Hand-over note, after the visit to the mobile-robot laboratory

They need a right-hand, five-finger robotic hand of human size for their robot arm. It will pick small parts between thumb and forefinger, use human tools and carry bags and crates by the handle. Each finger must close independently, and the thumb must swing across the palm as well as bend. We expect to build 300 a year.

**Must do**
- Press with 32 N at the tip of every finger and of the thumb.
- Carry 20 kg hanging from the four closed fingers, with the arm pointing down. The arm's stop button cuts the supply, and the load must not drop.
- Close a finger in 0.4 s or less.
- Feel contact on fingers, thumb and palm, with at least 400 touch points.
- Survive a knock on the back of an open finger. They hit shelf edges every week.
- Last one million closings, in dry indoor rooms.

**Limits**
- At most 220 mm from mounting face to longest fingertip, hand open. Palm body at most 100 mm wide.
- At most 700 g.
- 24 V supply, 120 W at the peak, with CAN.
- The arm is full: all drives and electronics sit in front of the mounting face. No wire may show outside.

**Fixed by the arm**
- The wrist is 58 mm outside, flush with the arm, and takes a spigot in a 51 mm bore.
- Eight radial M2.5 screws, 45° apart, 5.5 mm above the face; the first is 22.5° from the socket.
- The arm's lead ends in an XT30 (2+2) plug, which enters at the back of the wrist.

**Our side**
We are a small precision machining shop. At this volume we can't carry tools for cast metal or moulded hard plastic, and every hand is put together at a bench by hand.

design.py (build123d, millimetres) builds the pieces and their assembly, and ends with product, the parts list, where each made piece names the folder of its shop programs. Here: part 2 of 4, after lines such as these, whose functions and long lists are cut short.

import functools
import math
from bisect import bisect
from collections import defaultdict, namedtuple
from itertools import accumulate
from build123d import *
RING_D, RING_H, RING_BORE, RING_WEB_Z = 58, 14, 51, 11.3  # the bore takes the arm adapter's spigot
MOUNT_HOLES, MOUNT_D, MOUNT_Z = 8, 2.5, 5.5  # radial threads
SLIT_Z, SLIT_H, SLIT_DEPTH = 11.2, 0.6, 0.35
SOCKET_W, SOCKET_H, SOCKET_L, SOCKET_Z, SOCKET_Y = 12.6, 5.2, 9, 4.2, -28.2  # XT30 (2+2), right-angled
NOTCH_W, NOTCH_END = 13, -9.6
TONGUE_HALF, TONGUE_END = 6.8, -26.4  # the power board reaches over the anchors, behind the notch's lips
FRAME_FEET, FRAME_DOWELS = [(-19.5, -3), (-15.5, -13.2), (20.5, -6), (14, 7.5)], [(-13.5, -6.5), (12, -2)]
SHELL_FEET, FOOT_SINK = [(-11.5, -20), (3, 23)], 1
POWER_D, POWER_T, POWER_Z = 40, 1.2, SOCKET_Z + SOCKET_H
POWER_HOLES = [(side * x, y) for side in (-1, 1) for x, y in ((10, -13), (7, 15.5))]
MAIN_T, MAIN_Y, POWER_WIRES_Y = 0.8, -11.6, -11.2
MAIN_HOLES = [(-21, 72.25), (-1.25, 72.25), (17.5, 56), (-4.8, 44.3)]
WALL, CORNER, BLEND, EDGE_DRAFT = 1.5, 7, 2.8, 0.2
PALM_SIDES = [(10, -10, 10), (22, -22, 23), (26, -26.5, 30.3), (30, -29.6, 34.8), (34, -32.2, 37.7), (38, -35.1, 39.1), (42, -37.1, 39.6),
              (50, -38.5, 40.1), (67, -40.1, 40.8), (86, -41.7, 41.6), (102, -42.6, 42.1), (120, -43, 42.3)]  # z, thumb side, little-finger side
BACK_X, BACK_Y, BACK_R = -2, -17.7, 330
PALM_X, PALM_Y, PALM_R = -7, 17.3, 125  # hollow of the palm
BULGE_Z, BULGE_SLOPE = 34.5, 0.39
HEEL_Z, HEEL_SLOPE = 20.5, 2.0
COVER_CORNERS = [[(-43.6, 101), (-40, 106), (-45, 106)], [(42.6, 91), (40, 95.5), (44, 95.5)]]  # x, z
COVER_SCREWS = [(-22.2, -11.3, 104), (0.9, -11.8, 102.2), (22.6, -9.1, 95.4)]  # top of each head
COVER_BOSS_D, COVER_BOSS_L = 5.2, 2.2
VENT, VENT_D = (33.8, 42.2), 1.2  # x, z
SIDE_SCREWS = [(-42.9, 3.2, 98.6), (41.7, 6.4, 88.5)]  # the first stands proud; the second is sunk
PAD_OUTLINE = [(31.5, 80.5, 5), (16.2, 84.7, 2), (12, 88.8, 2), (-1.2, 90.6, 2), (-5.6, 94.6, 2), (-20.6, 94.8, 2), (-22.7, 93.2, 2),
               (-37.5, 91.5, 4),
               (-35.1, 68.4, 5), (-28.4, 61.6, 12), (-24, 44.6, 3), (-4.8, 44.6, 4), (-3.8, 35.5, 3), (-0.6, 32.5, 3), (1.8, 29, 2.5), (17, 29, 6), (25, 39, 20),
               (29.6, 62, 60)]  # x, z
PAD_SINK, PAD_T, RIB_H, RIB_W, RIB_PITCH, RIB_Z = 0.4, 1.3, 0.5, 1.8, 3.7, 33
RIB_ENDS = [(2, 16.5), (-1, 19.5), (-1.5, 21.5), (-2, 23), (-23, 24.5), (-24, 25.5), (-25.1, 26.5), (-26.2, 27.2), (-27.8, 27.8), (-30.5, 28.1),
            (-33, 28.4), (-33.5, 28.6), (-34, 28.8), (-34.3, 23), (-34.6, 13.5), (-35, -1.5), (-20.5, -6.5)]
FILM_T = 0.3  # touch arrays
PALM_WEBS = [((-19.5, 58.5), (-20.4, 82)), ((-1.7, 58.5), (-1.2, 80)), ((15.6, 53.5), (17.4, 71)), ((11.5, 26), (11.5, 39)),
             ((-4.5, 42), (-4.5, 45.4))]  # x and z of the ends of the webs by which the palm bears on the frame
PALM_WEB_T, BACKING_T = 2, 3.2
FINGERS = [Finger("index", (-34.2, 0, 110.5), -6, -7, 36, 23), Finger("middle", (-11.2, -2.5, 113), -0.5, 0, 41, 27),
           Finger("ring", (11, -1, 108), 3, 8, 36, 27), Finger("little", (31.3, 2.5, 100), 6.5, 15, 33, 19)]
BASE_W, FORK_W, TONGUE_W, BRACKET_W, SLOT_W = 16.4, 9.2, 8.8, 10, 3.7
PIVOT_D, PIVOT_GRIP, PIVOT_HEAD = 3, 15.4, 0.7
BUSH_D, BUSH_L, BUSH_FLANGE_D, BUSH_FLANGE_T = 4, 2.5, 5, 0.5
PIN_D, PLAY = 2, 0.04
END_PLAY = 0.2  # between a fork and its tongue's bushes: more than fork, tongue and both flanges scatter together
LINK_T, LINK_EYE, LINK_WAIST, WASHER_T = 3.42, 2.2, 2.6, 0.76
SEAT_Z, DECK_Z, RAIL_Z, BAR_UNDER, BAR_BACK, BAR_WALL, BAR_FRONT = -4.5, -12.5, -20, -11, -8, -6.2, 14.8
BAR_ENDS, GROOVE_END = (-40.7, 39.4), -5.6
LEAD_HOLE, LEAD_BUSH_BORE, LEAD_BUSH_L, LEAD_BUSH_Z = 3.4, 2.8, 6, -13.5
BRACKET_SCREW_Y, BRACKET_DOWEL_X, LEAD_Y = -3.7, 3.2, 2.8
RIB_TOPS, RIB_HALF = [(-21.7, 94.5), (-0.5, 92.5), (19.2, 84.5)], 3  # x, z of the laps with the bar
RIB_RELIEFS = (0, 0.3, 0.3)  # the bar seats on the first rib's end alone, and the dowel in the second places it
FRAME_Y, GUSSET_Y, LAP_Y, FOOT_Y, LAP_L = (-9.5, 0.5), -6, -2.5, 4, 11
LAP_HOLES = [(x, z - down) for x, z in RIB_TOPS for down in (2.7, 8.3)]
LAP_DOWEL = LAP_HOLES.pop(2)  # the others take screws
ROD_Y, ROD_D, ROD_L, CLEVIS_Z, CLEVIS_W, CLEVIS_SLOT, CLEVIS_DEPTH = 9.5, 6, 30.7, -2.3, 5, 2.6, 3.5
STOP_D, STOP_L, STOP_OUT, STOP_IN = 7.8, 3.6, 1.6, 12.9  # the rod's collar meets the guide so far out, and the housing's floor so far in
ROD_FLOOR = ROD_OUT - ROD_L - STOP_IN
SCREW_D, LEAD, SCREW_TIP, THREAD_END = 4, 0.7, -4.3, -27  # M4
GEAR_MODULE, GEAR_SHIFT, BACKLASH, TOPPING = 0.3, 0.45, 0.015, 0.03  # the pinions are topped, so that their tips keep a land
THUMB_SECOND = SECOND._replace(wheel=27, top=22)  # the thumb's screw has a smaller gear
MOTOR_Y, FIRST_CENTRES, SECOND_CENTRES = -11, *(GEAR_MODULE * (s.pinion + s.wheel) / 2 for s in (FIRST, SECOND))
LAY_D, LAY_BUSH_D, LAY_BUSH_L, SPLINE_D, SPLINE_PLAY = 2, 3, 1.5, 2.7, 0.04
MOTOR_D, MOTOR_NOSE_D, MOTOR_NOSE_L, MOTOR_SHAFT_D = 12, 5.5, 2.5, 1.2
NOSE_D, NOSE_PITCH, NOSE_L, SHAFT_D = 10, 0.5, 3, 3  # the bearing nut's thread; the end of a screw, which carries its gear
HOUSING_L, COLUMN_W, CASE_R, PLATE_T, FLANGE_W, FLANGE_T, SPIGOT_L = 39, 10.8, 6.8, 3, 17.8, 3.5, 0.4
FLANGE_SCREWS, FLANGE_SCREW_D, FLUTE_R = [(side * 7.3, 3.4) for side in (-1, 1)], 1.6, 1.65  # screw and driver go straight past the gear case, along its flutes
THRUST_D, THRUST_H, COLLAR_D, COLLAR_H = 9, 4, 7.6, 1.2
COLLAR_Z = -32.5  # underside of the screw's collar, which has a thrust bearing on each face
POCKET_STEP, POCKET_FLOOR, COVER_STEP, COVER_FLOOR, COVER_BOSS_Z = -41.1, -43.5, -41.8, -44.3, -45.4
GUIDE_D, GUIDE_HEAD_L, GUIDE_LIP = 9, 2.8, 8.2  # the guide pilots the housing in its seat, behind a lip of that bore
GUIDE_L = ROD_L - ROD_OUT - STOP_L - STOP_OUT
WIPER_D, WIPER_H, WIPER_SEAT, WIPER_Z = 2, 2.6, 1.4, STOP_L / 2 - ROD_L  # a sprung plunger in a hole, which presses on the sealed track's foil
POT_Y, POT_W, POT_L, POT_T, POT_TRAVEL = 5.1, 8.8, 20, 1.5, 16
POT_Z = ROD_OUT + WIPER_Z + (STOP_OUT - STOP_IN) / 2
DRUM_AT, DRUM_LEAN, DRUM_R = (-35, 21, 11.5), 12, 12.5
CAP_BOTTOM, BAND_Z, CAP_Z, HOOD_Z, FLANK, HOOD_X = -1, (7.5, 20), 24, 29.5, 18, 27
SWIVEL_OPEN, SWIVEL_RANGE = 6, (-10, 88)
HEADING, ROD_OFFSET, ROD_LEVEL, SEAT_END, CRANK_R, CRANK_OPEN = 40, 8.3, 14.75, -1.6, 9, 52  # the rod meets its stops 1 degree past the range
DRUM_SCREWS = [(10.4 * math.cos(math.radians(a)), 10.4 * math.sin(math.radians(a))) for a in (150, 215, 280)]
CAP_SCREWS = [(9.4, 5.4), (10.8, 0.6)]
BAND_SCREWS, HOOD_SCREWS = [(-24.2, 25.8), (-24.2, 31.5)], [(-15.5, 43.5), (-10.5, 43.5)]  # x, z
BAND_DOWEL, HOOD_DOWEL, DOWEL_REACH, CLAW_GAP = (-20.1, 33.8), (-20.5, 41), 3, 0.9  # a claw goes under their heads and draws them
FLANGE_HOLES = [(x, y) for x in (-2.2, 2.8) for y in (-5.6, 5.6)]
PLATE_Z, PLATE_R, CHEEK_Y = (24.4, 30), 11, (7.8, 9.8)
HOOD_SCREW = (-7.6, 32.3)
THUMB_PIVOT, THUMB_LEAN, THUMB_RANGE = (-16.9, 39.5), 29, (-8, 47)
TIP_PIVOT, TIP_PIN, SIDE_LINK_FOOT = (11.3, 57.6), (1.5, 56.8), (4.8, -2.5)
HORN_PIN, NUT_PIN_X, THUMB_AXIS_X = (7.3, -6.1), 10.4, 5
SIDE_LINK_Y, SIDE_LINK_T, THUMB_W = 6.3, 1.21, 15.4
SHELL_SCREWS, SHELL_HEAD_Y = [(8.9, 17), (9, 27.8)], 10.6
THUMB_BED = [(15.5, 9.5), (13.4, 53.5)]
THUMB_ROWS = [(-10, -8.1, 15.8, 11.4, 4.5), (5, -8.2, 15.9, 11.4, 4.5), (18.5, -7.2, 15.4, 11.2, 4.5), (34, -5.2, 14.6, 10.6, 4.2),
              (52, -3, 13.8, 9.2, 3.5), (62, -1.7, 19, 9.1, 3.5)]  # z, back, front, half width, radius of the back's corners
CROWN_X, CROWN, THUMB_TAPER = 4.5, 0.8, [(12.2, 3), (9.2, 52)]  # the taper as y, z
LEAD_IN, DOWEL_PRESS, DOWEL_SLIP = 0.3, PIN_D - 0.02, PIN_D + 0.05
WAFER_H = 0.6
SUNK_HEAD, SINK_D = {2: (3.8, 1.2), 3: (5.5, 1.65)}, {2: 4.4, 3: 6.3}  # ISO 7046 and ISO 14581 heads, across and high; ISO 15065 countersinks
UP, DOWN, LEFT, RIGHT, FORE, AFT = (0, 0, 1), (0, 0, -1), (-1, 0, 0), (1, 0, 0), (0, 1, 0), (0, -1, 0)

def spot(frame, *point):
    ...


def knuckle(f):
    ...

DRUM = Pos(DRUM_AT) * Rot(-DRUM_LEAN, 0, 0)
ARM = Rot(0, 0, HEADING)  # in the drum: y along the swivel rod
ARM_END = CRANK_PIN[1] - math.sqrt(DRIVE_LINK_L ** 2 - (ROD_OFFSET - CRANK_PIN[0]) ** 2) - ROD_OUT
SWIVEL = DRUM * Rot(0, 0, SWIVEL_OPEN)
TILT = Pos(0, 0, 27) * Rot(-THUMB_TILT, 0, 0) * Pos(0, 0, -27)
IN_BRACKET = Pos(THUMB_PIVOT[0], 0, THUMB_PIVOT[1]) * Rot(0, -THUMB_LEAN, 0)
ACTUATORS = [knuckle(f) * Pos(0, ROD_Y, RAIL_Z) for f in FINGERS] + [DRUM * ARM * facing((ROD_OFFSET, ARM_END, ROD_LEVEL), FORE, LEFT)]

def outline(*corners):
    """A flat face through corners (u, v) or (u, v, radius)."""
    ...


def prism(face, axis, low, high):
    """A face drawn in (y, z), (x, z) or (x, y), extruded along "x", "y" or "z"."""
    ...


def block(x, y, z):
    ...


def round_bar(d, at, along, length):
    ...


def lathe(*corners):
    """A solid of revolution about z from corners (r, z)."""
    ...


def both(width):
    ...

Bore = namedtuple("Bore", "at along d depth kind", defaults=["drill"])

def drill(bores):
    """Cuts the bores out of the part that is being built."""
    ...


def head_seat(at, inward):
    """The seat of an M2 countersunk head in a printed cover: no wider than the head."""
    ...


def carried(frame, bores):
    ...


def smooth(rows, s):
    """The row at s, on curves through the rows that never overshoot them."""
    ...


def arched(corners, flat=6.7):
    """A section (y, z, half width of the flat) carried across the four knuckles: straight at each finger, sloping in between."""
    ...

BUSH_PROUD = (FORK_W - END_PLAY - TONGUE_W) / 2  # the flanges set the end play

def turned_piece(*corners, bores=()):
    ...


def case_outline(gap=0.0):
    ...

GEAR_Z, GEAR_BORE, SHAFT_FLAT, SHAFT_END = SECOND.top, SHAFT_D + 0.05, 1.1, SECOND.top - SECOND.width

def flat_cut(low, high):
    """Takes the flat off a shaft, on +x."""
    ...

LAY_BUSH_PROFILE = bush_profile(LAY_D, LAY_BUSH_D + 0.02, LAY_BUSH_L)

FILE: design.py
def make_lay_bush():
    return turned_piece(*LAY_BUSH_PROFILE)


LEAD_SCREW_PROFILE = [(0, SHAFT_END), (1.3, SHAFT_END), (SHAFT_D / 2, SHAFT_END + 0.2), (SHAFT_D / 2, GEAR_Z), ((SCREW_D - PLAY) / 2, GEAR_Z),
                      ((SCREW_D - PLAY) / 2, COLLAR_Z), (COLLAR_D / 2, COLLAR_Z), (COLLAR_D / 2, COLLAR_Z + COLLAR_H),
                      (SCREW_D / 2, COLLAR_Z + COLLAR_H), (SCREW_D / 2, SCREW_TIP - 0.6), (1.4, SCREW_TIP), (0, SCREW_TIP)]


def make_lead_screw():
    with BuildPart() as part:
        add(lathe(*LEAD_SCREW_PROFILE))
        add(flat_cut(SHAFT_END, GEAR_Z), mode=Mode.SUBTRACT)
    return part.part


ROD_TAP = SCREW_TIP - ROD_FLOOR + 1.1
ROD_PROFILE = [(0, -ROD_L), (STOP_D / 2 - 0.3, -ROD_L), (STOP_D / 2, 0.3 - ROD_L), (STOP_D / 2, STOP_L - ROD_L),
               ((ROD_D - PLAY) / 2, STOP_L - ROD_L), ((ROD_D - PLAY) / 2, 2.2), (0, 2.2)]
ROD_THREAD = Bore((0, 0, -ROD_L), UP, SCREW_D, ROD_TAP, "blind tap")


def rod_holes(wiper_turn):
    """The pin's hole, and the wiper's seat in the collar."""
    return [Bore((-CLEVIS_W / 2, 0, 0), RIGHT, PIN_D, CLEVIS_W, "ream"),
            *carried(Rot(0, 0, wiper_turn), [Bore((0, STOP_D / 2, WIPER_Z), AFT, WIPER_D + 0.05, WIPER_SEAT, "flat")])]


FINGER_ROD_HOLES, SWIVEL_ROD_HOLES = rod_holes(0), rod_holes(-90)


def make_rod(holes):
    with BuildPart() as part:
        add(lathe(*ROD_PROFILE))
        add(prism(outline((-2.2, -CLEVIS_DEPTH), (2.2, -CLEVIS_DEPTH), (2.2, 2.2, 2.2), (-2.2, 2.2, 2.2)), "x", *both(CLEVIS_W)).fuse(
            block(both(10), both(10), (-40, -CLEVIS_DEPTH))), mode=Mode.INTERSECT)
        half = CLEVIS_SLOT / 2
        add(prism(outline((-half, 4), (-half, -CLEVIS_DEPTH, 1.25), (half, -CLEVIS_DEPTH, 1.25), (half, 4)), "y", *both(8)), mode=Mode.SUBTRACT)
        drill([ROD_THREAD, *holes])
    return part.part


def make_finger_rod():
    return make_rod(FINGER_ROD_HOLES)


def make_swivel_rod():
    return make_rod(SWIVEL_ROD_HOLES)


SEAL_GROOVE = (7.6, -3, -1.7)  # diameter, from, to: for an O-ring 6 x 1, between the two lands that take the rod's side load
GUIDE_R = (GUIDE_D - 0.03) / 2  # a slip fit, so that the reamed bore stays as it is
GUIDE_PROFILE = [(GUIDE_R - LEAD_IN, GUIDE_HEAD_L), (GUIDE_R, GUIDE_HEAD_L - LEAD_IN), (GUIDE_R, LEAD_IN - GUIDE_L), (GUIDE_R - LEAD_IN, -GUIDE_L)]


def make_rod_guide():
    d, low, high = SEAL_GROOVE
    return turned_piece(*GUIDE_PROFILE, (ROD_D / 2, -GUIDE_L), (ROD_D / 2, low), (d / 2, low), (d / 2, high), (ROD_D / 2, high),
                        (ROD_D / 2, GUIDE_HEAD_L))


# ---- Palm pieces
def bar_holes():
    holes = []
    for f in FINGERS:
        holes += carried(knuckle(f), [Bore((0, ROD_Y, RAIL_Z), UP, GUIDE_D, GUIDE_HEAD_L + 0.1, "flat ream"),
                                      Bore((0, ROD_Y, RAIL_Z), UP, GUIDE_LIP, DECK_Z - RAIL_Z + 1),
                                      Bore((0, BRACKET_SCREW_Y, SEAT_Z), DOWN, 2.7, SEAT_Z - BAR_UNDER),
                                      *(Bore((x, BRACKET_SCREW_Y, SEAT_Z), DOWN, DOWEL_PRESS, SEAT_Z - BAR_UNDER + 0.6, "ream")
                                        for x in (-BRACKET_DOWEL_X, BRACKET_DOWEL_X)),
                                      *(Bore((x, ROD_Y + y, RAIL_Z), UP, FLANGE_SCREW_D, 5, "blind tap") for x, y in FLANGE_SCREWS),
                                      Bore((0, LEAD_Y, SEAT_Z), DOWN, LEAD_HOLE, SEAT_Z - RAIL_Z)])
    holes += [Bore((x, LAP_Y, z), FORE, 2.5, FOOT_Y - LAP_Y + 1, "blind tap") for x, z in LAP_HOLES]
    holes += [Bore((LAP_DOWEL[0], LAP_Y, LAP_DOWEL[1]), FORE, DOWEL_SLIP, 4, "blind")]
    holes += [b for at in COVER_SCREWS for b in (Bore(at, FORE, COVER_BOSS_D + 0.4, COVER_BOSS_L, "flat"), Bore(at, FORE, 2, 5.8, "blind tap"))]
    return holes + [Bore((end, y, z), (-math.copysign(1, x), 0, 0), 2, 4.6, "blind tap") for end, (x, y, z) in zip(BAR_ENDS, SIDE_SCREWS)]


def gusset(f, x, t):
    """A section of the ramp from the bar's underside to a foot, t thick at x.."""
    corners = [(-12, BAR_UNDER + 3), (-12, BAR_UNDER - t), (-t / 2, BAR_UNDER - t), (3 - t, -15 - t / 2), (4.3 - t, RAIL_Z + 0.5),
               (5, RAIL_Z + 0.5), (5, -14), (1, BAR_UNDER + 3)]
    return Wire.make_polygon([spot(knuckle(f), x, *corner) for corner in corners])


def make_knuckle_bar():
    wide = BASE_W / 2 + 0.5
    with BuildPart() as part:
        add(arched([(BAR_BACK, BAR_UNDER), (BAR_BACK, 0), (BAR_WALL, 0), (BAR_WALL, SEAT_Z + 2.5), (BAR_WALL + 2.5, SEAT_Z, wide),
                    (1.5, SEAT_Z, wide), (4, -11, wide), (5.8, DECK_Z, wide),
                    (BAR_FRONT, DECK_Z, wide), (BAR_FRONT, RAIL_Z, 8.8), (4.65, RAIL_Z, 8), (4.65, -18.5, 8), (3, -15), (0.6, BAR_UNDER - 0.8),
                    (-0.9, BAR_UNDER)]))
        add(block(BAR_ENDS, (-30, 30), (60, 130)), mode=Mode.INTERSECT)
        add(knuckle(FINGERS[0]) * block((-BASE_W, 0), (BAR_BACK, BAR_WALL), (-5.1, 0))
            & Pos(FINGERS[0].knuckle) * Rot(0, FINGERS[0].fan, 0) * block((-9, 0), (-9, 0), (-9, 0)))
        for (x, _), pair in zip(RIB_TOPS, zip(FINGERS, FINGERS[1:])):
            for f, side in zip(pair, (1, -1)):
                add(Solid.make_loft([gusset(f, side * 3.4, -0.2), gusset(f, side * 11, 4.4)], ruled=True)
                    & block((x - 9 * (side > 0), x + 9 * (side < 0)), (GUSSET_Y, 30), (60, 130)))
        web = arched([(-14, BAR_UNDER + 1), (2, BAR_UNDER + 1), (6, -15), (6, -32), (-14, -32)])
        for x, z in RIB_TOPS:  # feet on the frame's ribs
            add(web & block((x - RIB_HALF, x + RIB_HALF), (GUSSET_Y, 10), (z, 130)))
            add(block((x - RIB_HALF, x + RIB_HALF), (LAP_Y, FOOT_Y), (z - LAP_L, z + 1)))
            add(block((x - RIB_HALF, x + RIB_HALF), (-20, LAP_Y), (z - LAP_L, z)), mode=Mode.SUBTRACT)
        x, z = RIB_TOPS[-1]  # the last foot is tied to the little finger's rail
        add(block((x - RIB_HALF, x + RIB_HALF), (0, FOOT_Y + 2), (z - 5, z + 1)))
        for f in FINGERS:
            add(knuckle(f) * block((-BRACKET_W / 2 - 1.5, BRACKET_W / 2 + (9 if f is FINGERS[-1] else 1.5)), (BAR_WALL, 0), (SEAT_Z, 0)),
                mode=Mode.SUBTRACT)
            half, back = FLANGE_W / 2 + 0.3, ROD_Y - 2.8  # room for the actuator's flange
            add(knuckle(f) * prism(outline((-half, back, 1.3), (half, back, 1.3), (half, 17), (-half, 17)), "z", RAIL_Z - 12, RAIL_Z), mode=Mode.SUBTRACT)
            for side in (-1, 1):  # grooves for the tab washers, which run on down the back and under the cover's edge
                x, y, _ = spot(Rot(0, 0, f.yaw), side * (BRACKET_W + WASHER_T) / 2, (BAR_BACK + BAR_WALL) / 2, 0)
                cuts = [block((x - 0.8, x + 0.8), (y - 3, y + 2), (-2.45, 3)),
                        prism(outline((x - 0.8, 3), (x - 0.8, GROOVE_END, 0.65), (x + 0.8, GROOVE_END, 0.65), (x + 0.8, 3)), "y", y - 3, y)]
                add([Pos(f.knuckle) * Rot(0, f.fan, 0) * cut for cut in cuts], mode=Mode.SUBTRACT)
        drill(bar_holes())
    return part.part


FRAME_HOLES = [*(Bore((x, y, RING_H), UP, 3, 6.2, "blind tap") for x, y in FRAME_FEET),
               *(Bore((x, y, RING_H), UP, DOWEL_SLIP, 3, "blind") for x, y in FRAME_DOWELS),
               *(Bore((x, FRAME_Y[0], z), FORE, 2.7, LAP_Y - FRAME_Y[0]) for x, z in LAP_HOLES),
               Bore((LAP_DOWEL[0], FRAME_Y[0], LAP_DOWEL[1]), FORE, DOWEL_PRESS, LAP_Y - FRAME_Y[0], "ream"),
               *(Bore((x, FRAME_Y[0], z), FORE, PIN_D, FRAME_Y[1] - FRAME_Y[0], "ream") for x, z in (BAND_DOWEL, HOOD_DOWEL)),
               *(Bore((x, MAIN_Y, z), FORE, 2, 3.8, "blind tap") for x, z in MAIN_HOLES),
               *(Bore((x, FRAME_Y[1], z), AFT, 2.7, 4) for x, z in BAND_SCREWS + HOOD_SCREWS),
               *(Bore((x, FRAME_Y[0], z), FORE, 4.7, 6, "flat") for x, z in HOOD_SCREWS)]
ARCH_Z, OUTRIGGER_HALF, OUTRIGGER_H = 40.5, 3.5, 9.5

def make_palm_frame():
    """A ladder: three ribs on an arch over the swivel actuator, with an outrigger to each side. It stays 0.5 from every actuator.."""
    tops = [[(x + RIB_HALF, z - LAP_L - 1), (x + RIB_HALF, z - relief), (x - RIB_HALF, z - relief), (x - RIB_HALF, z - LAP_L - 1)]
            for (x, z), relief in zip(RIB_TOPS, RIB_RELIEFS)]
    r = 1.65
    ladder = outline((-27, RING_H), (24.5, RING_H), (24.5, 24, 3), (16.8, 35.9, r), (18.1, 46.2, r), (19, 47.6, r), (21.8, 70.7, r), *tops[2],
                     (15.6, 52.5, r), (15.1, 42.4, r), (0, 43.2, r), (0.5, 53.4, r), (1.4, 54.8, r), *tops[1],
                     (-4, 59, r), (-3.3, 57.5, r), (-3.3, 46.7, r), (-17.95, 46.7, r), (-18.05, 58, r), *tops[0],
                     (-21.9, 58, r), (-21, 56.3, r), (-19.8, 45.4, r), (-27, 44.6, 3))
    with BuildPart() as part:
        add(prism(ladder, "y", *FRAME_Y))
        for x, z in RIB_TOPS:
            add(block((x - 5, x + 5), (LAP_Y, 2), (z - LAP_L - 0.1, z + 1)), mode=Mode.SUBTRACT)
        for x, y in FRAME_FEET[1::2]:
            side = outline(*((x + u * OUTRIGGER_HALF, RING_H + v * OUTRIGGER_H, 2 * v) for u, v in ((-1, 0), (1, 0), (1, 1), (-1, 1))))
            add(prism(side, "y", *sorted((0, y + math.copysign(OUTRIGGER_HALF, y)))))
        for x, z in MAIN_HOLES:
            add(round_bar(4.4, (x, MAIN_Y, z), FORE, FRAME_Y[0] - MAIN_Y) & prism(ladder, "y", MAIN_Y, 0))
        add(prism(outline((-16.2, 2), (4.6, 2), (15.6, -11), (-9.5, -11), (-9.5, -6)), "z", 0, ARCH_Z), mode=Mode.SUBTRACT)
        add(prism(outline((-30, 0), (-21.7, 0), (-21.7, 35, 2.1), (-30, 35)), "y", -11, FRAME_Y[1] - 4), mode=Mode.SUBTRACT)
        add(prism(outline((5.5, 41.7, r), (13.5, 41.7, r), (13.5, 46), (5.5, 46)), "y", -0.8, 2), mode=Mode.SUBTRACT)  # under the ring finger's lay shaft
        drill(FRAME_HOLES)
    return part.part


MOUNT_ANGLES = [(k + 0.5) * 360 / MOUNT_HOLES for k in range(MOUNT_HOLES)]
RING_BOSS_Z = POWER_Z + POWER_T
RING_HOLES = [*(b for x, y in FRAME_FEET
                for b in (Bore((x, y, RING_WEB_Z), UP, 3.2, RING_H - RING_WEB_Z), Bore((x, y, RING_WEB_Z), UP, SINK_D[3], 3, "sink"))),
              *(b for x, y in SHELL_FEET
                for b in (Bore((x, y, RING_WEB_Z), UP, 2.4, RING_H - RING_WEB_Z), Bore((x, y, RING_WEB_Z), UP, 4.4, FOOT_SINK, "flat"))),
              *(Bore((x, y, RING_BOSS_Z), UP, 2, RING_H - RING_BOSS_Z, "tap") for x, y in POWER_HOLES),
              *(Bore((x, y, RING_H), DOWN, DOWEL_PRESS, RING_H - RING_WEB_Z, "ream") for x, y in FRAME_DOWELS),
              *(b for a in MOUNT_ANGLES for b in carried(Rot(0, 0, a),
                                                         [Bore((RING_D / 2, 0, MOUNT_Z), LEFT, MOUNT_D, (RING_D - RING_BORE) / 2 + 0.1, "tap")]))]
RING_PROFILE = [(0, RING_BOSS_Z), (RING_BORE / 2, RING_BOSS_Z), (RING_BORE / 2, 0.5), (RING_BORE / 2 + 0.5, 0), (RING_D / 2 - 0.4, 0),
                (RING_D / 2, 0.4), (RING_D / 2, RING_H), (0, RING_H)]


def make_wrist_ring():
    with BuildPart() as part:
        add(lathe(*RING_PROFILE))
        with BuildSketch(Plane.XY.offset(RING_BOSS_Z)):
            Circle(RING_BORE / 2)
            with Locations(*POWER_HOLES):
                Circle(2.2, mode=Mode.SUBTRACT)
        extrude(amount=RING_WEB_Z - RING_BOSS_Z, mode=Mode.SUBTRACT)
        add(block(both(NOTCH_W), (-32, -20), (SOCKET_Z - 0.1, RING_H)), mode=Mode.SUBTRACT)
        wide, lip = TONGUE_HALF + 0.2, TONGUE_END - 0.2  # for the power board's tongue, the socket's tails and the ribbon
        add(prism(outline((-wide, lip, 1.25), (wide, lip, 1.25), (wide, NOTCH_END, 2.1), (-wide, NOTCH_END, 2.1)), "z", POWER_Z - 0.1, RING_H), mode=Mode.SUBTRACT)
        with BuildSketch(Plane.XY.offset(RING_WEB_Z)):  # room for the swivel motor
            with Locations((-8.7, 3.8)):
                SlotOverall(29, 10, rotation=90 + HEADING)
        extrude(amount=RING_H, mode=Mode.SUBTRACT)
        with BuildSketch(Plane.XY.offset(SLIT_Z)):
            with PolarLocations(RING_D / 2 + 1 - SLIT_DEPTH, MOUNT_HOLES, MOUNT_ANGLES[0]):
                Rectangle(2, 12)
        extrude(amount=SLIT_H, mode=Mode.SUBTRACT)
        drill(RING_HOLES)
    return part.part


def palm_section(z, wall):
    """The covers' section at z: the arched palm with round corners, blended into the wrist with its bulge and heel."""
    (left, right), ahead = smooth(PALM_SIDES, z), smooth(PALM_SIDES, z + 0.1)
    lean = [math.hypot(1, (b - a) / 0.1) for a, b in zip((left, right), ahead)]
    rounded = lambda a, b, r: math.hypot(max(a + r, 0), max(b + r, 0)) + min(max(a, b) + r, 0) - r

    def outside(x, y):
        faces = max(BACK_Y + (x - BACK_X) ** 2 / (2 * BACK_R) - y, y - PALM_Y - (x - PALM_X) ** 2 / (2 * PALM_R))
        drawn_in = EDGE_DRAFT * min(max((84 - z) / 30, 0), 1) * (math.hypot(y, 3) + y) / 2
        palm = rounded(max((left - x) / lean[0], (x + drawn_in - right) / lean[1]), faces, CORNER)
        r, heel = math.hypot(x, y) - RING_D / 2, min(max(y / 12, 0), 1)
        start, slope = BULGE_Z + (HEEL_Z - BULGE_Z) * heel, BULGE_SLOPE + (HEEL_SLOPE - BULGE_SLOPE) * heel
        cone = (r + slope * (z - start)) / math.hypot(1, slope)
        wrist = max(r, cone) + max(1.5 - abs(r - cone), 0) ** 2 / 6
        return min(palm, wrist) - max(BLEND - abs(palm - wrist), 0) ** 2 / (4 * BLEND) * min(max((z - 17) / 8, 0), 1) + wall

    points, wide = [], 1 + 0.9 * min(max((z - 20) / 50, 0), 1)
    for k in range(96):
        a = math.radians(130 + k * 360 / 96)
        u, v, near, far = wide * math.cos(a), math.sin(a), 0, 60
        for _ in range(20):
            middle = (near + far) / 2
            near, far = (near, middle) if outside(u * middle, v * middle) > 0 else (middle, far)
        points.append(Vector(u * near, v * near, z))
    return Wire([Edge.make_spline(points, periodic=True, parameters=list(range(97)))])


@functools.cache
def palm_skin(wall=0.0):
    levels = accumulate([RING_H - bool(wall), *[1.5] * 16, *[2] * 16, 2.5, 3, 4, 5, 6, 7, 8, 9 + 2 * bool(wall)])
    return Solid.make_loft([palm_section(z, wall) for z in levels])


def band_outline(inset=0.0):
    """The drum seen along its axis: round, with a flat front, a flank along the swivel rod, and a tail to the frame."""
    r, seat, arm = DRUM_R - inset, ARM_END + inset, lambda n, t: tuple(spot(ARM, n, t, 0))[:2]
    corner = (FLANK - inset - r * math.sin(math.radians(HEADING))) / math.cos(math.radians(HEADING))
    return outline((-r, r, r), (corner, r, 2), arm(FLANK - inset, seat), arm(SEAT_END, seat), arm(SEAT_END, -30), (17, -30), (5 + inset, -30),
                   (5 + inset, -r, 1.7 + inset), (-r, -r, r))


def before_frame(gap=0.0):
    """In the drum's frame: all that lies behind the palm frame's front face."""
    return DRUM.inverse() * block((-60, 60), (-60, FRAME_Y[1] + gap), (-20, 90))


@functools.cache
def cover_shell():
    """Both covers as one shell, before they are parted."""
    rim = [arched([(BAR_BACK, 0), (BAR_BACK, -9), (-22, -19), (-22, 0)]), arched([(BAR_FRONT, -5), (BAR_FRONT, -17), (27, -21), (27, -5)], 7)]
    with BuildPart() as part:
        add(palm_skin())
        add(palm_skin(WALL).cut(*rim), mode=Mode.SUBTRACT)
        add(arched([(-24, 22), (-24, -17.4), (-8.9, -5.3), (1.5, -5.3), (7, -8.5), (BAR_FRONT, -15.5), (28, -19.5), (28, 22)]), mode=Mode.SUBTRACT)
        add(arched([(BAR_BACK - 0.2, 3), (BAR_BACK - 0.2, -21), (BAR_FRONT + 0.2, -21, 8), (BAR_FRONT + 0.2, 3, 8)])
            & block((BAR_ENDS[0] - 0.15, BAR_ENDS[1] + 0.15), (-30, 30), (60, 130)), mode=Mode.SUBTRACT)
        add([prism(outline(*corner), "y", -30, 30) for corner in COVER_CORNERS], mode=Mode.SUBTRACT)
    return part.part


def drum_notch():
    """What the palm shell leaves free, so that it slides on past the drum."""
    flank = lambda x: (x, (FLANK + 0.3 - x * math.cos(math.radians(HEADING))) / math.sin(math.radians(HEADING)))
    return [DRUM * prism(outline((-15, -35), flank(50), flank(0), (-15, 28)), "z", -12, BAND_Z[1] + 0.6),
            DRUM * prism(outline((-15, -35), (HOOD_X + 0.3, -35), flank(HOOD_X + 0.3), flank(0), (-15, 28)), "z", 0, HOOD_Z + 0.4)]


def thumb_recess(wall=0.0):
    """The hollow in the palm shell in which the thumb bracket swings."""
    flare = -DRUM_R - 0.2 - wall  # for the thumb's shell, swung right back
    sections = [Pos(0, 0, z) * outline((wall - 20, flare), (-4, flare), (-0.5, -r), (r, -r, r), (r, r, r), (wall - 20, r)).outer_wire()
                for z, r in ((28 + wall / 2, 12.4 + wall), (52 - wall / 2, 10.6 + wall))]
    return SWIVEL * Rot(0, 0, -SWIVEL_RANGE[0]) * Solid.make_loft(sections, ruled=True)


def shell_foot(x, y):
    out = Vector(x, y).normalized()
    return Pos(x, y, RING_H) * Rot(0, 0, math.degrees(math.atan2(out.Y, out.X))) * prism(
        outline((-2.4, -2.4, 2.4), (27.9 - math.hypot(x, y), -2.4), (27.9 - math.hypot(x, y), 2.4), (-2.4, 2.4, 2.4)), "z", 0, 6)


def make_back_cover():
    with BuildPart() as part:
        add(cover_shell())
        corner = DRUM * block((-15, 4.3), (-35, 0), (10, HOOD_Z + 0.2))
        add(block((-60, 60), (-60, 0), (0, 130)).fuse(corner), mode=Mode.INTERSECT)
        add(DRUM * prism(outline((-20, -DRUM_R - 0.4), (8, -DRUM_R - 0.4), (8, 10), (-20, 10)), "z", 0, 40), mode=Mode.SUBTRACT)
        with BuildSketch(Plane.XY.offset(POWER_Z + 0.1)):  # tab over the socket
            Circle(RING_D / 2 - 0.05)
            Circle(RING_D / 2 - WALL + 0.05, mode=Mode.SUBTRACT)
            Rectangle(NOTCH_W - 0.4, RING_D, align=(Align.CENTER, Align.MAX), mode=Mode.INTERSECT)
        extrude(amount=RING_H - POWER_Z + 0.5)
        add(shell_foot(*SHELL_FEET[0]))
        for x, z in MAIN_HOLES:  # posts on the main board's screws keep the cover off its parts
            add(round_bar(3.6, (x, MAIN_Y - MAIN_T - WAFER_H - 0.1, z), AFT, 15) & palm_skin(0.3))
        holes = [Bore((*SHELL_FEET[0], RING_H), UP, 1.7, 6), Bore((VENT[0], BACK_Y, VENT[1]), FORE, VENT_D, 12)]
        for x, y, z in COVER_SCREWS:
            add(round_bar(COVER_BOSS_D, (x, y + COVER_BOSS_L, z), AFT, 1.2))
            holes += [Bore((x, y, z), AFT, 3.9, 9), *head_seat((x, y, z), FORE), Bore((x, y, z), FORE, 2.2, 5)]
        drill(holes)
    return part.part


def palm_layer(low, high):
    """A layer that follows the hollow of the palm, between two heights over the pad's bed."""
    with BuildSketch() as layer:
        with Locations((PALM_X, PALM_Y + PALM_R)):
            Circle(PALM_R + PAD_SINK - low)
            Circle(PALM_R + PAD_SINK - high, mode=Mode.SUBTRACT)
        Rectangle(110, 100, mode=Mode.INTERSECT)
    return prism(layer.face(), "z", 20, 100)


def palm_film(gap=0.0):
    return palm_layer(-gap, FILM_T) & prism(outline((-33 - gap, 88 + gap, 3), (-32 - gap, 69 - gap, 3), (-26 - gap, 63 - gap, 3),
                                                    (-22 - gap, 48 - gap, 3), (23 + gap, 48 - gap, 3),
                                                    (27 + gap, 77 + gap, 3), (-4, 88 + gap, 3)), "y", 0, 40)


def make_palm_array():
    with BuildPart() as part:
        add(palm_film())
    return part.part


PALM_LEAD = (16.5, 50)


def palm_backing():
    """Thickens the palm between the actuators, and takes a grip through webs to the frame.."""
    with BuildPart() as part:
        add(palm_layer(-BACKING_T, -0.7) & prism(outline((-33, 47), (-3, 47), (0, 30), (24, 30), (27, 45), (27, 73), (12, 80), (-3, 85), (-33, 84)),
                                                 "y", 0, 40))
        for at in ACTUATORS[:4]:
            add([at * prism(case_outline(0.5), "z", COVER_FLOOR - 0.5, 9), at * block(both(COLUMN_W + 1), both(COLUMN_W + 1), (-HOUSING_L, 9)),
                 at * block(both(COLUMN_W + 1), (0, 12), (POT_Z - POT_L / 2 - 1, 9))], mode=Mode.SUBTRACT)
        with BuildSketch(Plane.XZ) as webs:
            for start, end in PALM_WEBS:
                SlotCenterPoint(((start[0] + end[0]) / 2, (start[1] + end[1]) / 2), end, PALM_WEB_T)
        behind = palm_layer(-30, -0.5)
        add([behind & Solid.extrude(Pos(0, FRAME_Y[1] + 0.1, 0) * web, (0, 30, 0)) for web in webs.sketch.faces()])
    return part.part


def make_palm_shell():
    with BuildPart() as part:
        add(cover_shell())
        add(block((-60, 60), (-60, 0.1), (0, 130)), mode=Mode.SUBTRACT)
        add(thumb_recess(1.2) & palm_skin(0.3) & block((-60, 60), (1, 60), (0, 130)))
        add(thumb_recess(), mode=Mode.SUBTRACT)
        add(palm_layer(0, 8) & prism(outline(*PAD_OUTLINE), "y", 0, 40), mode=Mode.SUBTRACT)
        add(DRUM * ARM * prism(outline((10, -13), (FLANK + 1.7, -13, 1), (FLANK + 1.7, -28), (10, -28)), "z", 3.5, BAND_Z[1] + 2)
            & block((-60, 60), (16, 60), (RING_H + 1.5, 60)))
        add(shell_foot(*SHELL_FEET[1]))
        add(palm_backing() - thumb_recess(0.6))
        add(drum_notch(), mode=Mode.SUBTRACT)
        holes = [Bore((*SHELL_FEET[1], RING_H), UP, 1.7, 6), Bore((PALM_LEAD[0], 22, PALM_LEAD[1]), AFT, 3, 10)]
        for end, (x, y, z) in zip(BAR_ENDS, SIDE_SCREWS):
            inward = (math.copysign(1, -x), 0, 0)
            add(round_bar(4.6, (x, y, z), inward, abs(x - end) - 0.02))
            holes += [Bore((x, y, z), inward, 2.2, 4),
                      Bore((x, y, z), (-inward[0], 0, 0), 4.2, 2)] + head_seat((x, y, z), inward) * (x > 0)
        drill(holes)
    return part.part


def palm_rib(left, right, z):
    """A bead with round ends, which follows the hollow of the palm."""
    r, half = PALM_R + PAD_SINK - PAD_T, RIB_W / 2 + 0.15
    axis = Axis((PALM_X, PALM_Y + PALM_R, z), UP)
    start, end = (math.degrees(math.asin((x - PALM_X) / r)) for x in (left + RIB_W / 2, right - RIB_W / 2))
    foot = Plane(axis.position - (0, r, 0), x_dir=FORE, z_dir=RIGHT)
    with BuildSketch(foot) as section:
        with BuildLine():
            ThreePointArc((-0.2, -half), (RIB_H, 0), (-0.2, half))
            Line((-0.2, half), (-0.2, -half))
        make_face()
    face = section.sketch.face()
    cap = Solid.revolve(face.split(Plane.XY.offset(z)), 180, Axis(foot.origin, FORE))
    with BuildPart() as rib:
        revolve(face.rotate(axis, start), axis, end - start)
        add([cap.rotate(axis, end), cap.mirror(foot).rotate(axis, start)])
    return rib.part


def palm_pad_body():
    with BuildSketch() as rim:
        add(outline(*PAD_OUTLINE))
        offset(amount=-0.2)
    with BuildPart() as part:
        add(palm_layer(0, PAD_T + 1) & prism(rim.face(), "y", 0, 40))
        r = PALM_R + PAD_SINK - PAD_T  # the sheet is a little thicker toward the heel
        add(Solid.make_cone(r - 0.1, r + 0.1, 80, Plane((PALM_X, PALM_Y + PALM_R, 20))), mode=Mode.SUBTRACT)
        add([palm_rib(left, right, RIB_Z + k * RIB_PITCH) for k, (left, right) in enumerate(RIB_ENDS)])
    return part.part


def make_palm_pad():
    with BuildPart() as part:
        add(palm_pad_body())
        add(palm_film(0.3), mode=Mode.SUBTRACT)
    return part.part


# ---- Drum pieces
UPPER_BEARING, LOWER_BEARING, BEARING_W = (8, 16), (7, 14), 5  # 688 and 687: bore, outside
LOW_BEARING_Z, CAVITY_Z, SPIGOT_R, SPIGOT_Z, BOSS_R = 4.6, 10.8, 8.8, 18, 8.2
in_drum = lambda bores: carried(DRUM.inverse(), bores)
drum_dowel = lambda x, z: Bore((x, FRAME_Y[1], z), FORE, DOWEL_SLIP, DOWEL_REACH, "blind")
BAND_HOLES = [Bore((0, 0, LOW_BEARING_Z), UP, LOWER_BEARING[1], BEARING_W, "flat ream"),
              Bore((0, 0, LOW_BEARING_Z), UP, LOWER_BEARING[1] - 1.6, CAVITY_Z - LOW_BEARING_Z),
              *(Bore((x, y, BAND_Z[1]), DOWN, 1.6, 4.6, "blind tap") for x, y in DRUM_SCREWS),
              *(Bore((x, y, BAND_Z[0]), UP, 2, CAVITY_Z - BAND_Z[0], "tap") for x, y in CAP_SCREWS),
              *carried(ARM, [Bore((ROD_OFFSET, ARM_END, ROD_LEVEL), FORE, GUIDE_D, GUIDE_HEAD_L + 0.1, "flat ream"),
                             Bore((ROD_OFFSET, ARM_END, ROD_LEVEL), FORE, GUIDE_LIP, 5, "flat"),
                             *(Bore((ROD_OFFSET + x, ARM_END, ROD_LEVEL + y), FORE, FLANGE_SCREW_D, 5, "blind tap") for x, y in FLANGE_SCREWS)]),
              *in_drum([Bore((x, FRAME_Y[1], z), FORE, 2.5, 4.8, "blind tap") for x, z in BAND_SCREWS] + [drum_dowel(*BAND_DOWEL)])]


def make_drum_band():
    with BuildPart() as part:
        add(prism(band_outline(), "z", *BAND_Z))
        underside = part.faces().sort_by(Axis.Z)[0]
        chamfer([edge for edge in underside.edges() if edge.center().X < 0 or edge.center().Y > 0], 0.5, 1.2, reference=underside)
        add(round_bar(2 * BOSS_R - 0.06, (0, 0, LOW_BEARING_Z), UP, 3))
        add(before_frame(), mode=Mode.SUBTRACT)
        with BuildSketch(Plane.XY.offset(CAVITY_Z).rotated((0, 0, HEADING))) as room:  # for the crank, the link and the rod
            Circle(11.5)
            add(outline((0, 0), (2.2, 16), (22, 0), (5, -16)), mode=Mode.INTERSECT)
            fillet(room.vertices().sort_by(Axis.Y)[-1], 2.1)
            Circle(SPIGOT_R)
            add(outline((3.6, 0), (3.6, ARM_END + 3.4, 2.1), (13, ARM_END + 3.4, 2.1), (13, 0, 2.1)))
        extrude(amount=BAND_Z[1], mode=Mode.SUBTRACT)
        add(ARM * prism(outline((0.8, ARM_END - 1), (8.8, ARM_END - 1), (8.8, ARM_END + 2.3, 1.65), (0.8, ARM_END + 2.3, 1.65)), "z", 0, BAND_Z[0] + 1.8),
            mode=Mode.SUBTRACT)  # the actuator's flex turns round in this notch
        with BuildSketch(Plane.XZ.offset(-DRUM_R)):  # window on the link
            with Locations((6.7, 14.2)):
                SlotOverall(10.6, 8.4)
            with Locations((12.5, ROD_LEVEL)):
                SlotOverall(8, 3.3)
        extrude(amount=6, mode=Mode.SUBTRACT)
        drill(BAND_HOLES)
    return part.part


HOOD_POCKET, HOOD_ROOF = [(7.3, -19, 2.1), (25, -19, 2.1), (25, -5, 2.1), (14.6, 7.2, 2.1), (14.6, -5.5, 4), (7.3, -13, 2.1)], 1.5
HOOD_EDGE, CAP_EDGE = 1.5, 1
TOP_CAP_HOLES = [Bore((0, 0, CAP_Z), DOWN, UPPER_BEARING[1], BEARING_W, "flat ream"), Bore((0, 0, CAP_Z), DOWN, UPPER_BEARING[1] - 2, CAP_Z - SPIGOT_Z),
                 *(b for x, y in DRUM_SCREWS for b in (Bore((x, y, CAP_Z), DOWN, 3.2, 2, "flat"), Bore((x, y, CAP_Z), DOWN, 1.8, CAP_Z - BAND_Z[1]))),
                 *in_drum([Bore((x, FRAME_Y[1], z), FORE, 2.5, 4.8, "blind tap") for x, z in HOOD_SCREWS] + [drum_dowel(*HOOD_DOWEL)])]


def make_top_cap():
    with BuildPart() as hood:
        add(prism(band_outline(0.1), "z", BAND_Z[1], HOOD_Z))
        flank = [tuple(spot(ARM, FLANK - 0.1, t, 0))[:2] for t in (-24, -12)]
        add(prism(outline((8, -30), (flank[0][0], -30), *flank, (8, flank[1][1])), "z", BAND_Z[1] + 1.7, HOOD_Z))
        add(block((HOOD_X, 50), (-40, 20), (0, 40)), mode=Mode.SUBTRACT)
        fillet([edge for edge in hood.edges().group_by(Axis.Z)[-1] if edge.center().X > 0 and edge.center().Y > -12], HOOD_EDGE)
        add(prism(outline((0, -35), (16.5, -35), (16.5, -21, 2.1), (0, -21)), "z", HOOD_Z - 1.2, HOOD_Z), mode=Mode.SUBTRACT)  # under the index's gears
        with BuildSketch():  # the bracket swings in front of the hood
            Circle(DRUM_R + 0.1)
            add(outline((-20, -10), (4, -10), (11, 0), (22, 20), (-20, 20)))
            with Locations((4.2, 0)):
                Rectangle(20, 30, align=(Align.MAX, Align.CENTER))
        extrude(amount=HOOD_Z, mode=Mode.SUBTRACT)
    with BuildPart() as part:
        add(prism(band_outline(0.1), "z", BAND_Z[1], CAP_Z))
        fillet(part.edges().group_by(Axis.Z)[-1], CAP_EDGE)
        add(hood.part)
        add(before_frame(), mode=Mode.SUBTRACT)
        add(prism(outline(*HOOD_POCKET), "z", BAND_Z[1], HOOD_Z - HOOD_ROOF), mode=Mode.SUBTRACT)
        add(round_bar(2 * SPIGOT_R - 0.05, (0, 0, SPIGOT_Z), UP, 3))
        drill(TOP_CAP_HOLES)
    return part.part


BOTTOM_CAP_HOLES = [b for x, y in CAP_SCREWS
                    for b in (Bore((x, y, CAP_BOTTOM), UP, 4, 4 - CAP_BOTTOM, "flat"), Bore((x, y, CAP_BOTTOM), UP, 2.2, BAND_Z[0] - CAP_BOTTOM))]


def make_bottom_cap():
    with BuildPart() as part:
        add(prism(band_outline(0.5), "z", CAP_BOTTOM, BAND_Z[0]))
        fillet(part.edges().group_by(Axis.Z)[0], 1.7)
        add(before_frame(1.3), mode=Mode.SUBTRACT)
        add(DRUM.inverse() * round_bar(RING_D + 0.6, (0, 0, 0), UP, RING_H + 0.3), mode=Mode.SUBTRACT)
        with BuildSketch(Plane.XY.offset(CAP_BOTTOM + 0.9)):  # way of the thumb's leads
            Circle(BOSS_R)
        extrude(amount=BAND_Z[0] - CAP_BOTTOM, mode=Mode.SUBTRACT)
        add(ARM * block((-1.2, 3), (-32, 0), (2.6, 9)), mode=Mode.SUBTRACT)
        drill(BOTTOM_CAP_HOLES)
    return part.part


SHAFT_BORE, SHAFT_HEX, SHAFT_FLANGE, SHAFT_TOP, CRANK_Z = 4, 7.2, 16, 27, (11.3, 17.8)
CLIP_Z, CLIP_GROOVE, SEAT_R, HEX_R = LOW_BEARING_Z - 0.3 - 0.7, 6, LOWER_BEARING[0] / 2, UPPER_BEARING[0] / 2
SHAFT_PROFILE = [(SEAT_R - 0.3, 2.5), (SEAT_R, 2.8), (SEAT_R, CLIP_Z - 0.1), (CLIP_GROOVE / 2, CLIP_Z - 0.1), (CLIP_GROOVE / 2, CLIP_Z + 0.7),
                 (SEAT_R, CLIP_Z + 0.7), (SEAT_R, CAVITY_Z - 1), (HEX_R, CRANK_Z[0]),  # the cone leads the hexagon into the crank
                 (HEX_R, CAP_Z), (5, CAP_Z), (5, PLATE_Z[0]), (SHAFT_FLANGE / 2 - 0.02, PLATE_Z[0]), (SHAFT_FLANGE / 2 - 0.02, SHAFT_TOP - 0.3),
                 (SHAFT_FLANGE / 2 - 0.3, SHAFT_TOP)]
DOWEL_X = 5.8
SHAFT_HOLES = [*(Bore((x, y, SHAFT_TOP), DOWN, 2, SHAFT_TOP - PLATE_Z[0], "tap") for x, y in FLANGE_HOLES),
               Bore((DOWEL_X, 0, SHAFT_TOP), DOWN, DOWEL_PRESS, SHAFT_TOP - PLATE_Z[0], "ream")]
CRANK_TURN = HEADING + CRANK_OPEN - SWIVEL_OPEN


def make_swivel_shaft():
    with BuildPart() as part:
        add(lathe(*SHAFT_PROFILE, (SHAFT_BORE / 2, SHAFT_TOP), (SHAFT_BORE / 2, SHAFT_PROFILE[0][1])))
        with BuildSketch():
            Circle(6)
            RegularPolygon((SHAFT_HEX - 0.03) / 2, 6, major_radius=False, rotation=CRANK_TURN + 30, mode=Mode.SUBTRACT)
        extrude(amount=CRANK_Z[1] + 0.1, mode=Mode.SUBTRACT)
        drill(SHAFT_HOLES)
    return part.part


CRANK_HOLES = [Bore((CRANK_R, 0, CRANK_Z[1]), DOWN, DOWEL_PRESS, CRANK_Z[1] - CRANK_Z[0], "ream"),
               Bore((0, 0, CRANK_Z[1]), DOWN, 8.4, 1, "sink")]


def make_swivel_crank():
    with BuildPart() as part:
        with BuildSketch(Plane.XY.offset(CRANK_Z[0])):
            Circle(5)
            SlotCenterPoint((CRANK_R / 2, 0), (CRANK_R, 0), 4.4)
            RegularPolygon(SHAFT_HEX / 2, 6, major_radius=False, rotation=30, mode=Mode.SUBTRACT)
        extrude(amount=CRANK_Z[1] - CRANK_Z[0])
        add(block((5, 13), (-6, 6), (ROD_LEVEL - CLEVIS_SLOT / 2, ROD_LEVEL + CLEVIS_SLOT / 2)), mode=Mode.SUBTRACT)
        drill(CRANK_HOLES)
    return part.part


# ---- Thumb pieces
in_bracket = lambda p: (spot(IN_BRACKET, p[0], 0, p[1]).X, spot(IN_BRACKET, p[0], 0, p[1]).Z)
HORN_W, BLOCK_Z, COVER_Y, FLANGE_HEAD_Z, GROMMET_D = 6.6, 34.4, 8.5, 28.5, 5
THUMB_BRACKET_HOLES = [Bore((THUMB_PIVOT[0], -CHEEK_Y[1], THUMB_PIVOT[1]), FORE, BUSH_D, 2 * CHEEK_Y[1], "ream"),
                       *(Bore((x, side * CHEEK_Y[1], z), (0, -side, 0), DOWEL_PRESS, CHEEK_Y[1] - CHEEK_Y[0], "ream")
                         for x, z in [in_bracket(SIDE_LINK_FOOT)] for side in (-1, 1)),
                       *(Bore((x, -HORN_W / 2, z), FORE, DOWEL_PRESS, HORN_W, "ream") for x, z in [in_bracket(HORN_PIN)]),
                       *(Bore((HOOD_SCREW[0], side * COVER_Y, HOOD_SCREW[1]), (0, -side, 0), *hole) for side in (-1, 1)
                         for hole in ((2, 3.6, "blind tap"), (2.8, 1, "sink"))),
                       *carried(TILT.inverse(),
                                [Bore((0, 0, PLATE_Z[0]), UP, SHAFT_FLANGE, SHAFT_TOP - PLATE_Z[0], "flat ream"),
                                 Bore((0, 0, SHAFT_TOP), UP, GROMMET_D, 3.5), Bore((DOWEL_X, 0, SHAFT_TOP), UP, DOWEL_SLIP, 3.5),
                                 *(b for x, y in FLANGE_HOLES
                                   for b in (Bore((x, y, PLATE_Z[1] + 1), DOWN, 4.2, PLATE_Z[1] + 1 - FLANGE_HEAD_Z, "flat"),
                                             Bore((x, y, FLANGE_HEAD_Z), DOWN, 2.2, FLANGE_HEAD_Z - SHAFT_TOP)))])]


def plate_outline(inset=0.0, back=-26):
    with BuildSketch() as plate:
        Circle(PLATE_R - inset)
        Rectangle(-back, 30, align=(Align.MAX, Align.CENTER))
        Rectangle(60, 2 * (CHEEK_Y[1] - inset), mode=Mode.INTERSECT)
    return plate.face()

def make_thumb_bracket():
    (qx, qz), (hx, hz), low, top = THUMB_PIVOT, in_bracket(HORN_PIN), PLATE_Z[0] - 1.4, PLATE_Z[1]
    with BuildPart() as part:
        add(prism(outline((12, low), (12, top), (-4.8, top), (-4.8, BLOCK_Z, 1), (-9.1, BLOCK_Z), (-9.1, qz + 4.3, 2.5), (qx - 7.4, qz + 4.3, 4.3),
                          (-12, low, 9)), "y", *both(2 * CHEEK_Y[1])))
        add(prism(plate_outline(), "z", 0, 60), mode=Mode.INTERSECT)
        split(bisect_by=Plane(TILT.inverse() * Pos(0, 0, PLATE_Z[0])), keep=Keep.TOP)
        add(prism(outline((-30, 27), (-11.5, 27), (-11.5, BLOCK_Z), (0, BLOCK_Z), (0, 50), (-30, 50)), "y", *both(2 * CHEEK_Y[0])),
            mode=Mode.SUBTRACT)
        add(prism(outline((-10.6, BLOCK_Z - 1), (-4.8, BLOCK_Z - 1), (hx + 2.2, hz + 2.2, 2.15), (hx - 2.2, hz + 2.2, 2.15)), "y", *both(HORN_W)))
        add(block((-12, 0), both(CLEVIS_SLOT), (top + 0.5, 50)), mode=Mode.SUBTRACT)  # for the drive link and the leads
        for side in (-1, 1):  # the bracket cover lies in these recesses
            add(prism(outline((0, top), (-11.2, top, 1.7), (-11.2, BLOCK_Z + 0.4, 1.7), (0, BLOCK_Z + 0.4)), "y",
                      *sorted((side * COVER_Y, side * 11))), mode=Mode.SUBTRACT)
        drill(THUMB_BRACKET_HOLES)
    return part.part


COVER_ROWS = [(29, 11, 9.4), (31.5, 10.6, 9), (34, 8.8, 6.5), (37.5, 7.5, 4.5), (42, 7.1, 3.6), (48, 6.9, 3.2)]  # z, front, radius of the corners
COVER_TOP = 46.2


def make_bracket_cover():
    def hood(wall):
        half, rows = CHEEK_Y[1] - wall, [(z, *smooth(COVER_ROWS, z)) for z in range(29, 49, 2)] + [COVER_ROWS[-1]]
        return Solid.make_loft([Pos(0, 0, z) * outline((-14, -half), (x - wall, -half, r - wall), (x - wall, half, r - wall),
                                                       (-14, half)).outer_wire() for z, x, r in rows])

    low = PLATE_Z[1]
    with BuildPart() as part:
        add(hood(0))
        add(prism(outline((15, low), (15, COVER_TOP), (-6.5, COVER_TOP), (-6.5, 44.3, 2), (-8.8, 42, 2), (-8.8, BLOCK_Z + 0.15),
                          (-11, BLOCK_Z + 0.15, 1.7), (-11, low, 1.9)), "y", -12, 12), mode=Mode.INTERSECT)
        add(hood(CHEEK_Y[1] - COVER_Y - 0.05), mode=Mode.SUBTRACT)
        for side in (-1, 1):
            at, inward = (HOOD_SCREW[0], side * CHEEK_Y[1], HOOD_SCREW[1]), (0, -side, 0)
            drill([Bore(at, inward, SINK_D[2], 2, "sink"), Bore(at, inward, 2.2, 2)])
    return part.part


CORE_W, NUT_W, GUIDE_X, BLOCK_BOTTOM, BOSS_Y, TIP_TONGUE, GUARD_R = 12.2, 7, 12.9, 11.8, 9.3, 10, 19.4
TIP_FORK_W = TIP_TONGUE + 2 * BUSH_PROUD + END_PLAY
THUMB_THRUST_Z, FORK_Z, RELIEF_R, BOSS_X, BOSS_TOP = BLOCK_BOTTOM + 1, 53, 1.65, 7, 30
# The nut's wings run between WAY_X and GUIDE_X, from the ways' round ends up past the thrust bearing, outside WAY_Y
WAY_X, WAY_Y, WAY_ENDS, WAY_TOP, WAY_PLAY, WAY_EDGE = 8.3, 3.85, (-2.3, 0), 15.2, 0.03, 0.6
# The thumb has the palm's lay shaft and wheel, behind its screw, and its motor stands over the screw. The drive's frame has z on the screw
THUMB_COLLAR_Z, THUMB_COLLAR_D, THUMB_SCREW_TIP, THRUST_PLAY = THUMB_THRUST_Z + THRUST_H, 7, -2.4, 0.1
CASE_SEAT_Z = THUMB_COLLAR_Z + COLLAR_H + THRUST_PLAY
CASE_FLOOR = CASE_SEAT_Z + LAY_BUSH_L
LAY_LIFT = CASE_FLOOR - POCKET_FLOOR  # from a lay shaft's place in the palm to its place here
CASE_ROOF = LAY_LIFT - HOUSING_L - SPIGOT_L
CASE_TOP, THUMB_MOTOR_Z = CASE_ROOF + 0.9, CASE_ROOF + MOTOR_NOSE_L + 0.1
LAY_TURN, THUMB_CENTRES = 167, GEAR_MODULE * (THUMB_SECOND.pinion + THUMB_SECOND.wheel) / 2  # the lay shaft stands aside for the rear screw
THUMB_LAY, THUMB_MOTOR_AT = ((r * math.cos(math.radians(LAY_TURN)), r * math.sin(math.radians(LAY_TURN)))
                             for r in (THUMB_CENTRES, THUMB_CENTRES - FIRST_CENTRES))
THUMB_CASE_SCREWS, THUMB_CASE_SCREW_L = [(-3.9, -4.4), (5.4, 2.2)], 10  # on opposite sides of the thrust bearing
CHANNEL_X, CHANNEL_W, CASE_ROOM_W = 12.2, 12.6, 10.3  # the frame's channel for the motor is narrower round the gear case
BRACE_X = 3.5  # beside the gear case two braces tie the frame's legs to its front
THUMB_FRAME_HOLES = [Bore((THUMB_AXIS_X, 0, CASE_SEAT_Z), DOWN, THRUST_D, CASE_SEAT_Z - THUMB_THRUST_Z, "square flat ream"),  # a slip fit
                     Bore((THUMB_AXIS_X, 0, CASE_SEAT_Z), DOWN, 4.5, CASE_SEAT_Z - BLOCK_BOTTOM),
                     *(Bore((THUMB_AXIS_X + x, y, CASE_SEAT_Z), DOWN, 1.6, 4.1, "blind tap") for x, y in THUMB_CASE_SCREWS),
                     Bore((TIP_PIVOT[0], THUMB_W / 2, TIP_PIVOT[1]), AFT, PIVOT_D, THUMB_W, "ream"),
                     *(Bore((0, side * THUMB_W / 2, 0), (0, -side, 0), 2.5, THUMB_W / 2 - NUT_W / 2 - 0.1, "tap") for side in (-1, 1)),
                     *(Bore((x, side * BOSS_Y, z), (0, -side, 0), 2, depth, kind)
                       for (x, z), depth, kind in zip(SHELL_SCREWS, (3.4, BOSS_Y - CHANNEL_W / 2), ("blind tap", "tap")) for side in (-1, 1))]


def make_thumb_frame():
    (low_x, low_z), (high_x, high_z), (px, pz), relief = *THUMB_BED, TIP_PIVOT, BLOCK_BOTTOM - RELIEF_R
    arc = lambda r, a: (r * math.cos(math.radians(a)), r * math.sin(math.radians(a)))
    with BuildPart() as part:
        add(prism(outline((-4, -4, 4), (3, -4, 4), (WAY_X, WAY_ENDS[0], WAY_EDGE), (WAY_X, relief), (GUIDE_X, relief), (GUIDE_X, CASE_TOP),
                          (BRACE_X, CASE_TOP, 1), (BRACE_X, CASE_SEAT_Z), (-4, CASE_SEAT_Z, 1)), "y", *both(CORE_W)))
        add(round_bar(5.1, (0, -THUMB_W / 2, 0), FORE, THUMB_W))
        add(prism(outline((GUIDE_X, 5.5), (low_x, 5.5), (low_x, low_z), (high_x, high_z), (px + 3.2, pz - 1), (px + 3.2, pz + 3.2, 3.1),
                          (px - 3.2, pz + 3.2, 3.1), (px - 3.2, WAY_TOP), (GUIDE_X, WAY_TOP)), "y", *both(THUMB_W)))
        add(prism(outline((BOSS_X, WAY_TOP, 1), (12.4, WAY_TOP, 1), (12.4, BOSS_TOP, 1), (BOSS_X, BOSS_TOP, 1)), "y", *both(2 * BOSS_Y)))
        with BuildSketch(Plane.XZ) as guard:  # over the drive link
            with BuildLine():
                ThreePointArc(arc(GUARD_R, 29), arc(GUARD_R, 13), arc(GUARD_R, -2))
                Polyline(arc(GUARD_R, -2), arc(GUARD_R - 2, -2), (GUIDE_X, WAY_ENDS[1]), (GUIDE_X, low_z), arc(GUARD_R, 29))
            make_face()
            fillet(guard.vertices().group_by(Axis.X)[0].sort_by(Axis.Y)[0], WAY_EDGE)
        extrude(amount=7, both=True)
        with BuildSketch(Plane.YZ.offset(GUIDE_X)):  # the nut's way, relieved at its end for the nut's corners
            with Locations((0, relief)):
                SlotOverall(NUT_W + 2.2, 2 * RELIEF_R)
                Rectangle(NUT_W + 0.2, 18, align=(Align.CENTER, Align.MAX))
        extrude(amount=-20, mode=Mode.SUBTRACT)
        for side in (-1, 1):
            add(prism(outline((WAY_X, 5), (GUIDE_X, 5), (GUIDE_X, WAY_TOP, 0.85), (WAY_X, WAY_TOP, 0.85)), "y", *sorted((side * WAY_Y, side * 10))),
                mode=Mode.SUBTRACT)
        for half, floor in ((CHANNEL_W / 2, CASE_TOP), (CASE_ROOM_W / 2, CASE_SEAT_Z)):  # gears and motor go in from the tip
            add(prism(outline((-half, FORK_Z), (-half, floor, 1.6), (half, floor, 1.6), (half, FORK_Z)), "x", 0, CHANNEL_X), mode=Mode.SUBTRACT)
        add([prism(outline((0, -half), (CHANNEL_X, -half, 4), (CHANNEL_X, half, 4), (0, half)), "z", CASE_SEAT_Z, CASE_TOP),
             round_bar(MOTOR_D + 0.4, (THUMB_AXIS_X, 0, BOSS_TOP), UP, 40)], mode=Mode.SUBTRACT)
        add(block((0, 20), both(TIP_FORK_W), (FORK_Z, 64)), mode=Mode.SUBTRACT)
        drill(THUMB_FRAME_HOLES)
    return part.part


@functools.cache
def thumb_skin(wall=0.0):
    """A barrel with crowned flanks, which a taper cuts away toward the tip."""
    def section(z, back, front, half, r):
        flank = [(back + wall, half - wall - 0.15, r - wall), (CROWN_X, half - wall + (0.05 if wall else CROWN), 25),
                 (front - wall, half - wall - 0.15, 2.4 - wall)]
        return Pos(0, 0, z) * outline(*flank, *((x, -y, radius) for x, y, radius in flank[::-1])).outer_wire()

    barrel, (low, high) = Solid.make_loft([section(*row) for row in THUMB_ROWS], ruled=True), THUMB_TAPER
    return barrel if wall else barrel & prism(outline((-13, -12), (13, -12), low, high, (high[0], 64), (-high[0], 64), (-high[0], high[1]),
                                                      (-low[0], low[1])), "x", -12, 22)


def make_thumb_shell(side):
    px, pz = TIP_PIVOT
    with BuildPart() as part:
        add(thumb_skin())
        add(thumb_skin(1.3), mode=Mode.SUBTRACT)
        add(prism(outline((-10, -9), (9.5, -9.4, 6), (17, 6, 6), (17, 52), (px + 3.1, pz - 3), (px + 3.1, pz + 3.1, 3), (px - 2.6, pz + 3.1, 3),
                          (6.4, 56, 5), (-1.8, 52), (-10, 48)),
                  "y", *sorted((side * 0.05, side * 15))), mode=Mode.INTERSECT)
        for x, z in SHELL_SCREWS:
            add(round_bar(4.8, (x, side * BOSS_Y, z), (0, side, 0), 1))
        add([block((8, 25), both(THUMB_W + 0.3), (-12, 64)), block((6, 25), both(2 * CHEEK_Y[1] + 0.5), (-12, 14)),
             block((6.5, 12.7), both(2 * BOSS_Y), (14, 30.3)),
             block((-10, -3.5), sorted((side * 6.3, side * 9)), (-12, -2.6)), block((-10, -5.9), sorted((side * 8, side * 14)), (-12, -2.6)),
             prism(outline((-4, -12), (-4, -4.4), (-6.4, -3.4), (-6.4, -12)), "y", *sorted((side * 8, side * (CHEEK_Y[1] + 0.25))))],
            mode=Mode.SUBTRACT)
        inward = (0, -side, 0)
        holes = [Bore((0, side * 13, 0), inward, 5, 4), Bore((px, side * 13, pz), inward, 4.3, 6)]
        for x, z in SHELL_SCREWS:
            holes += [Bore((x, side * 13, z), inward, 3.9, 13 - SHELL_HEAD_Y), *head_seat((x, side * SHELL_HEAD_Y, z), inward),
                      Bore((x, side * 13, z), inward, 2.2, 5)]
        drill(holes)
    return part.part


def make_rear_thumb_shell():
    return make_thumb_shell(-1)
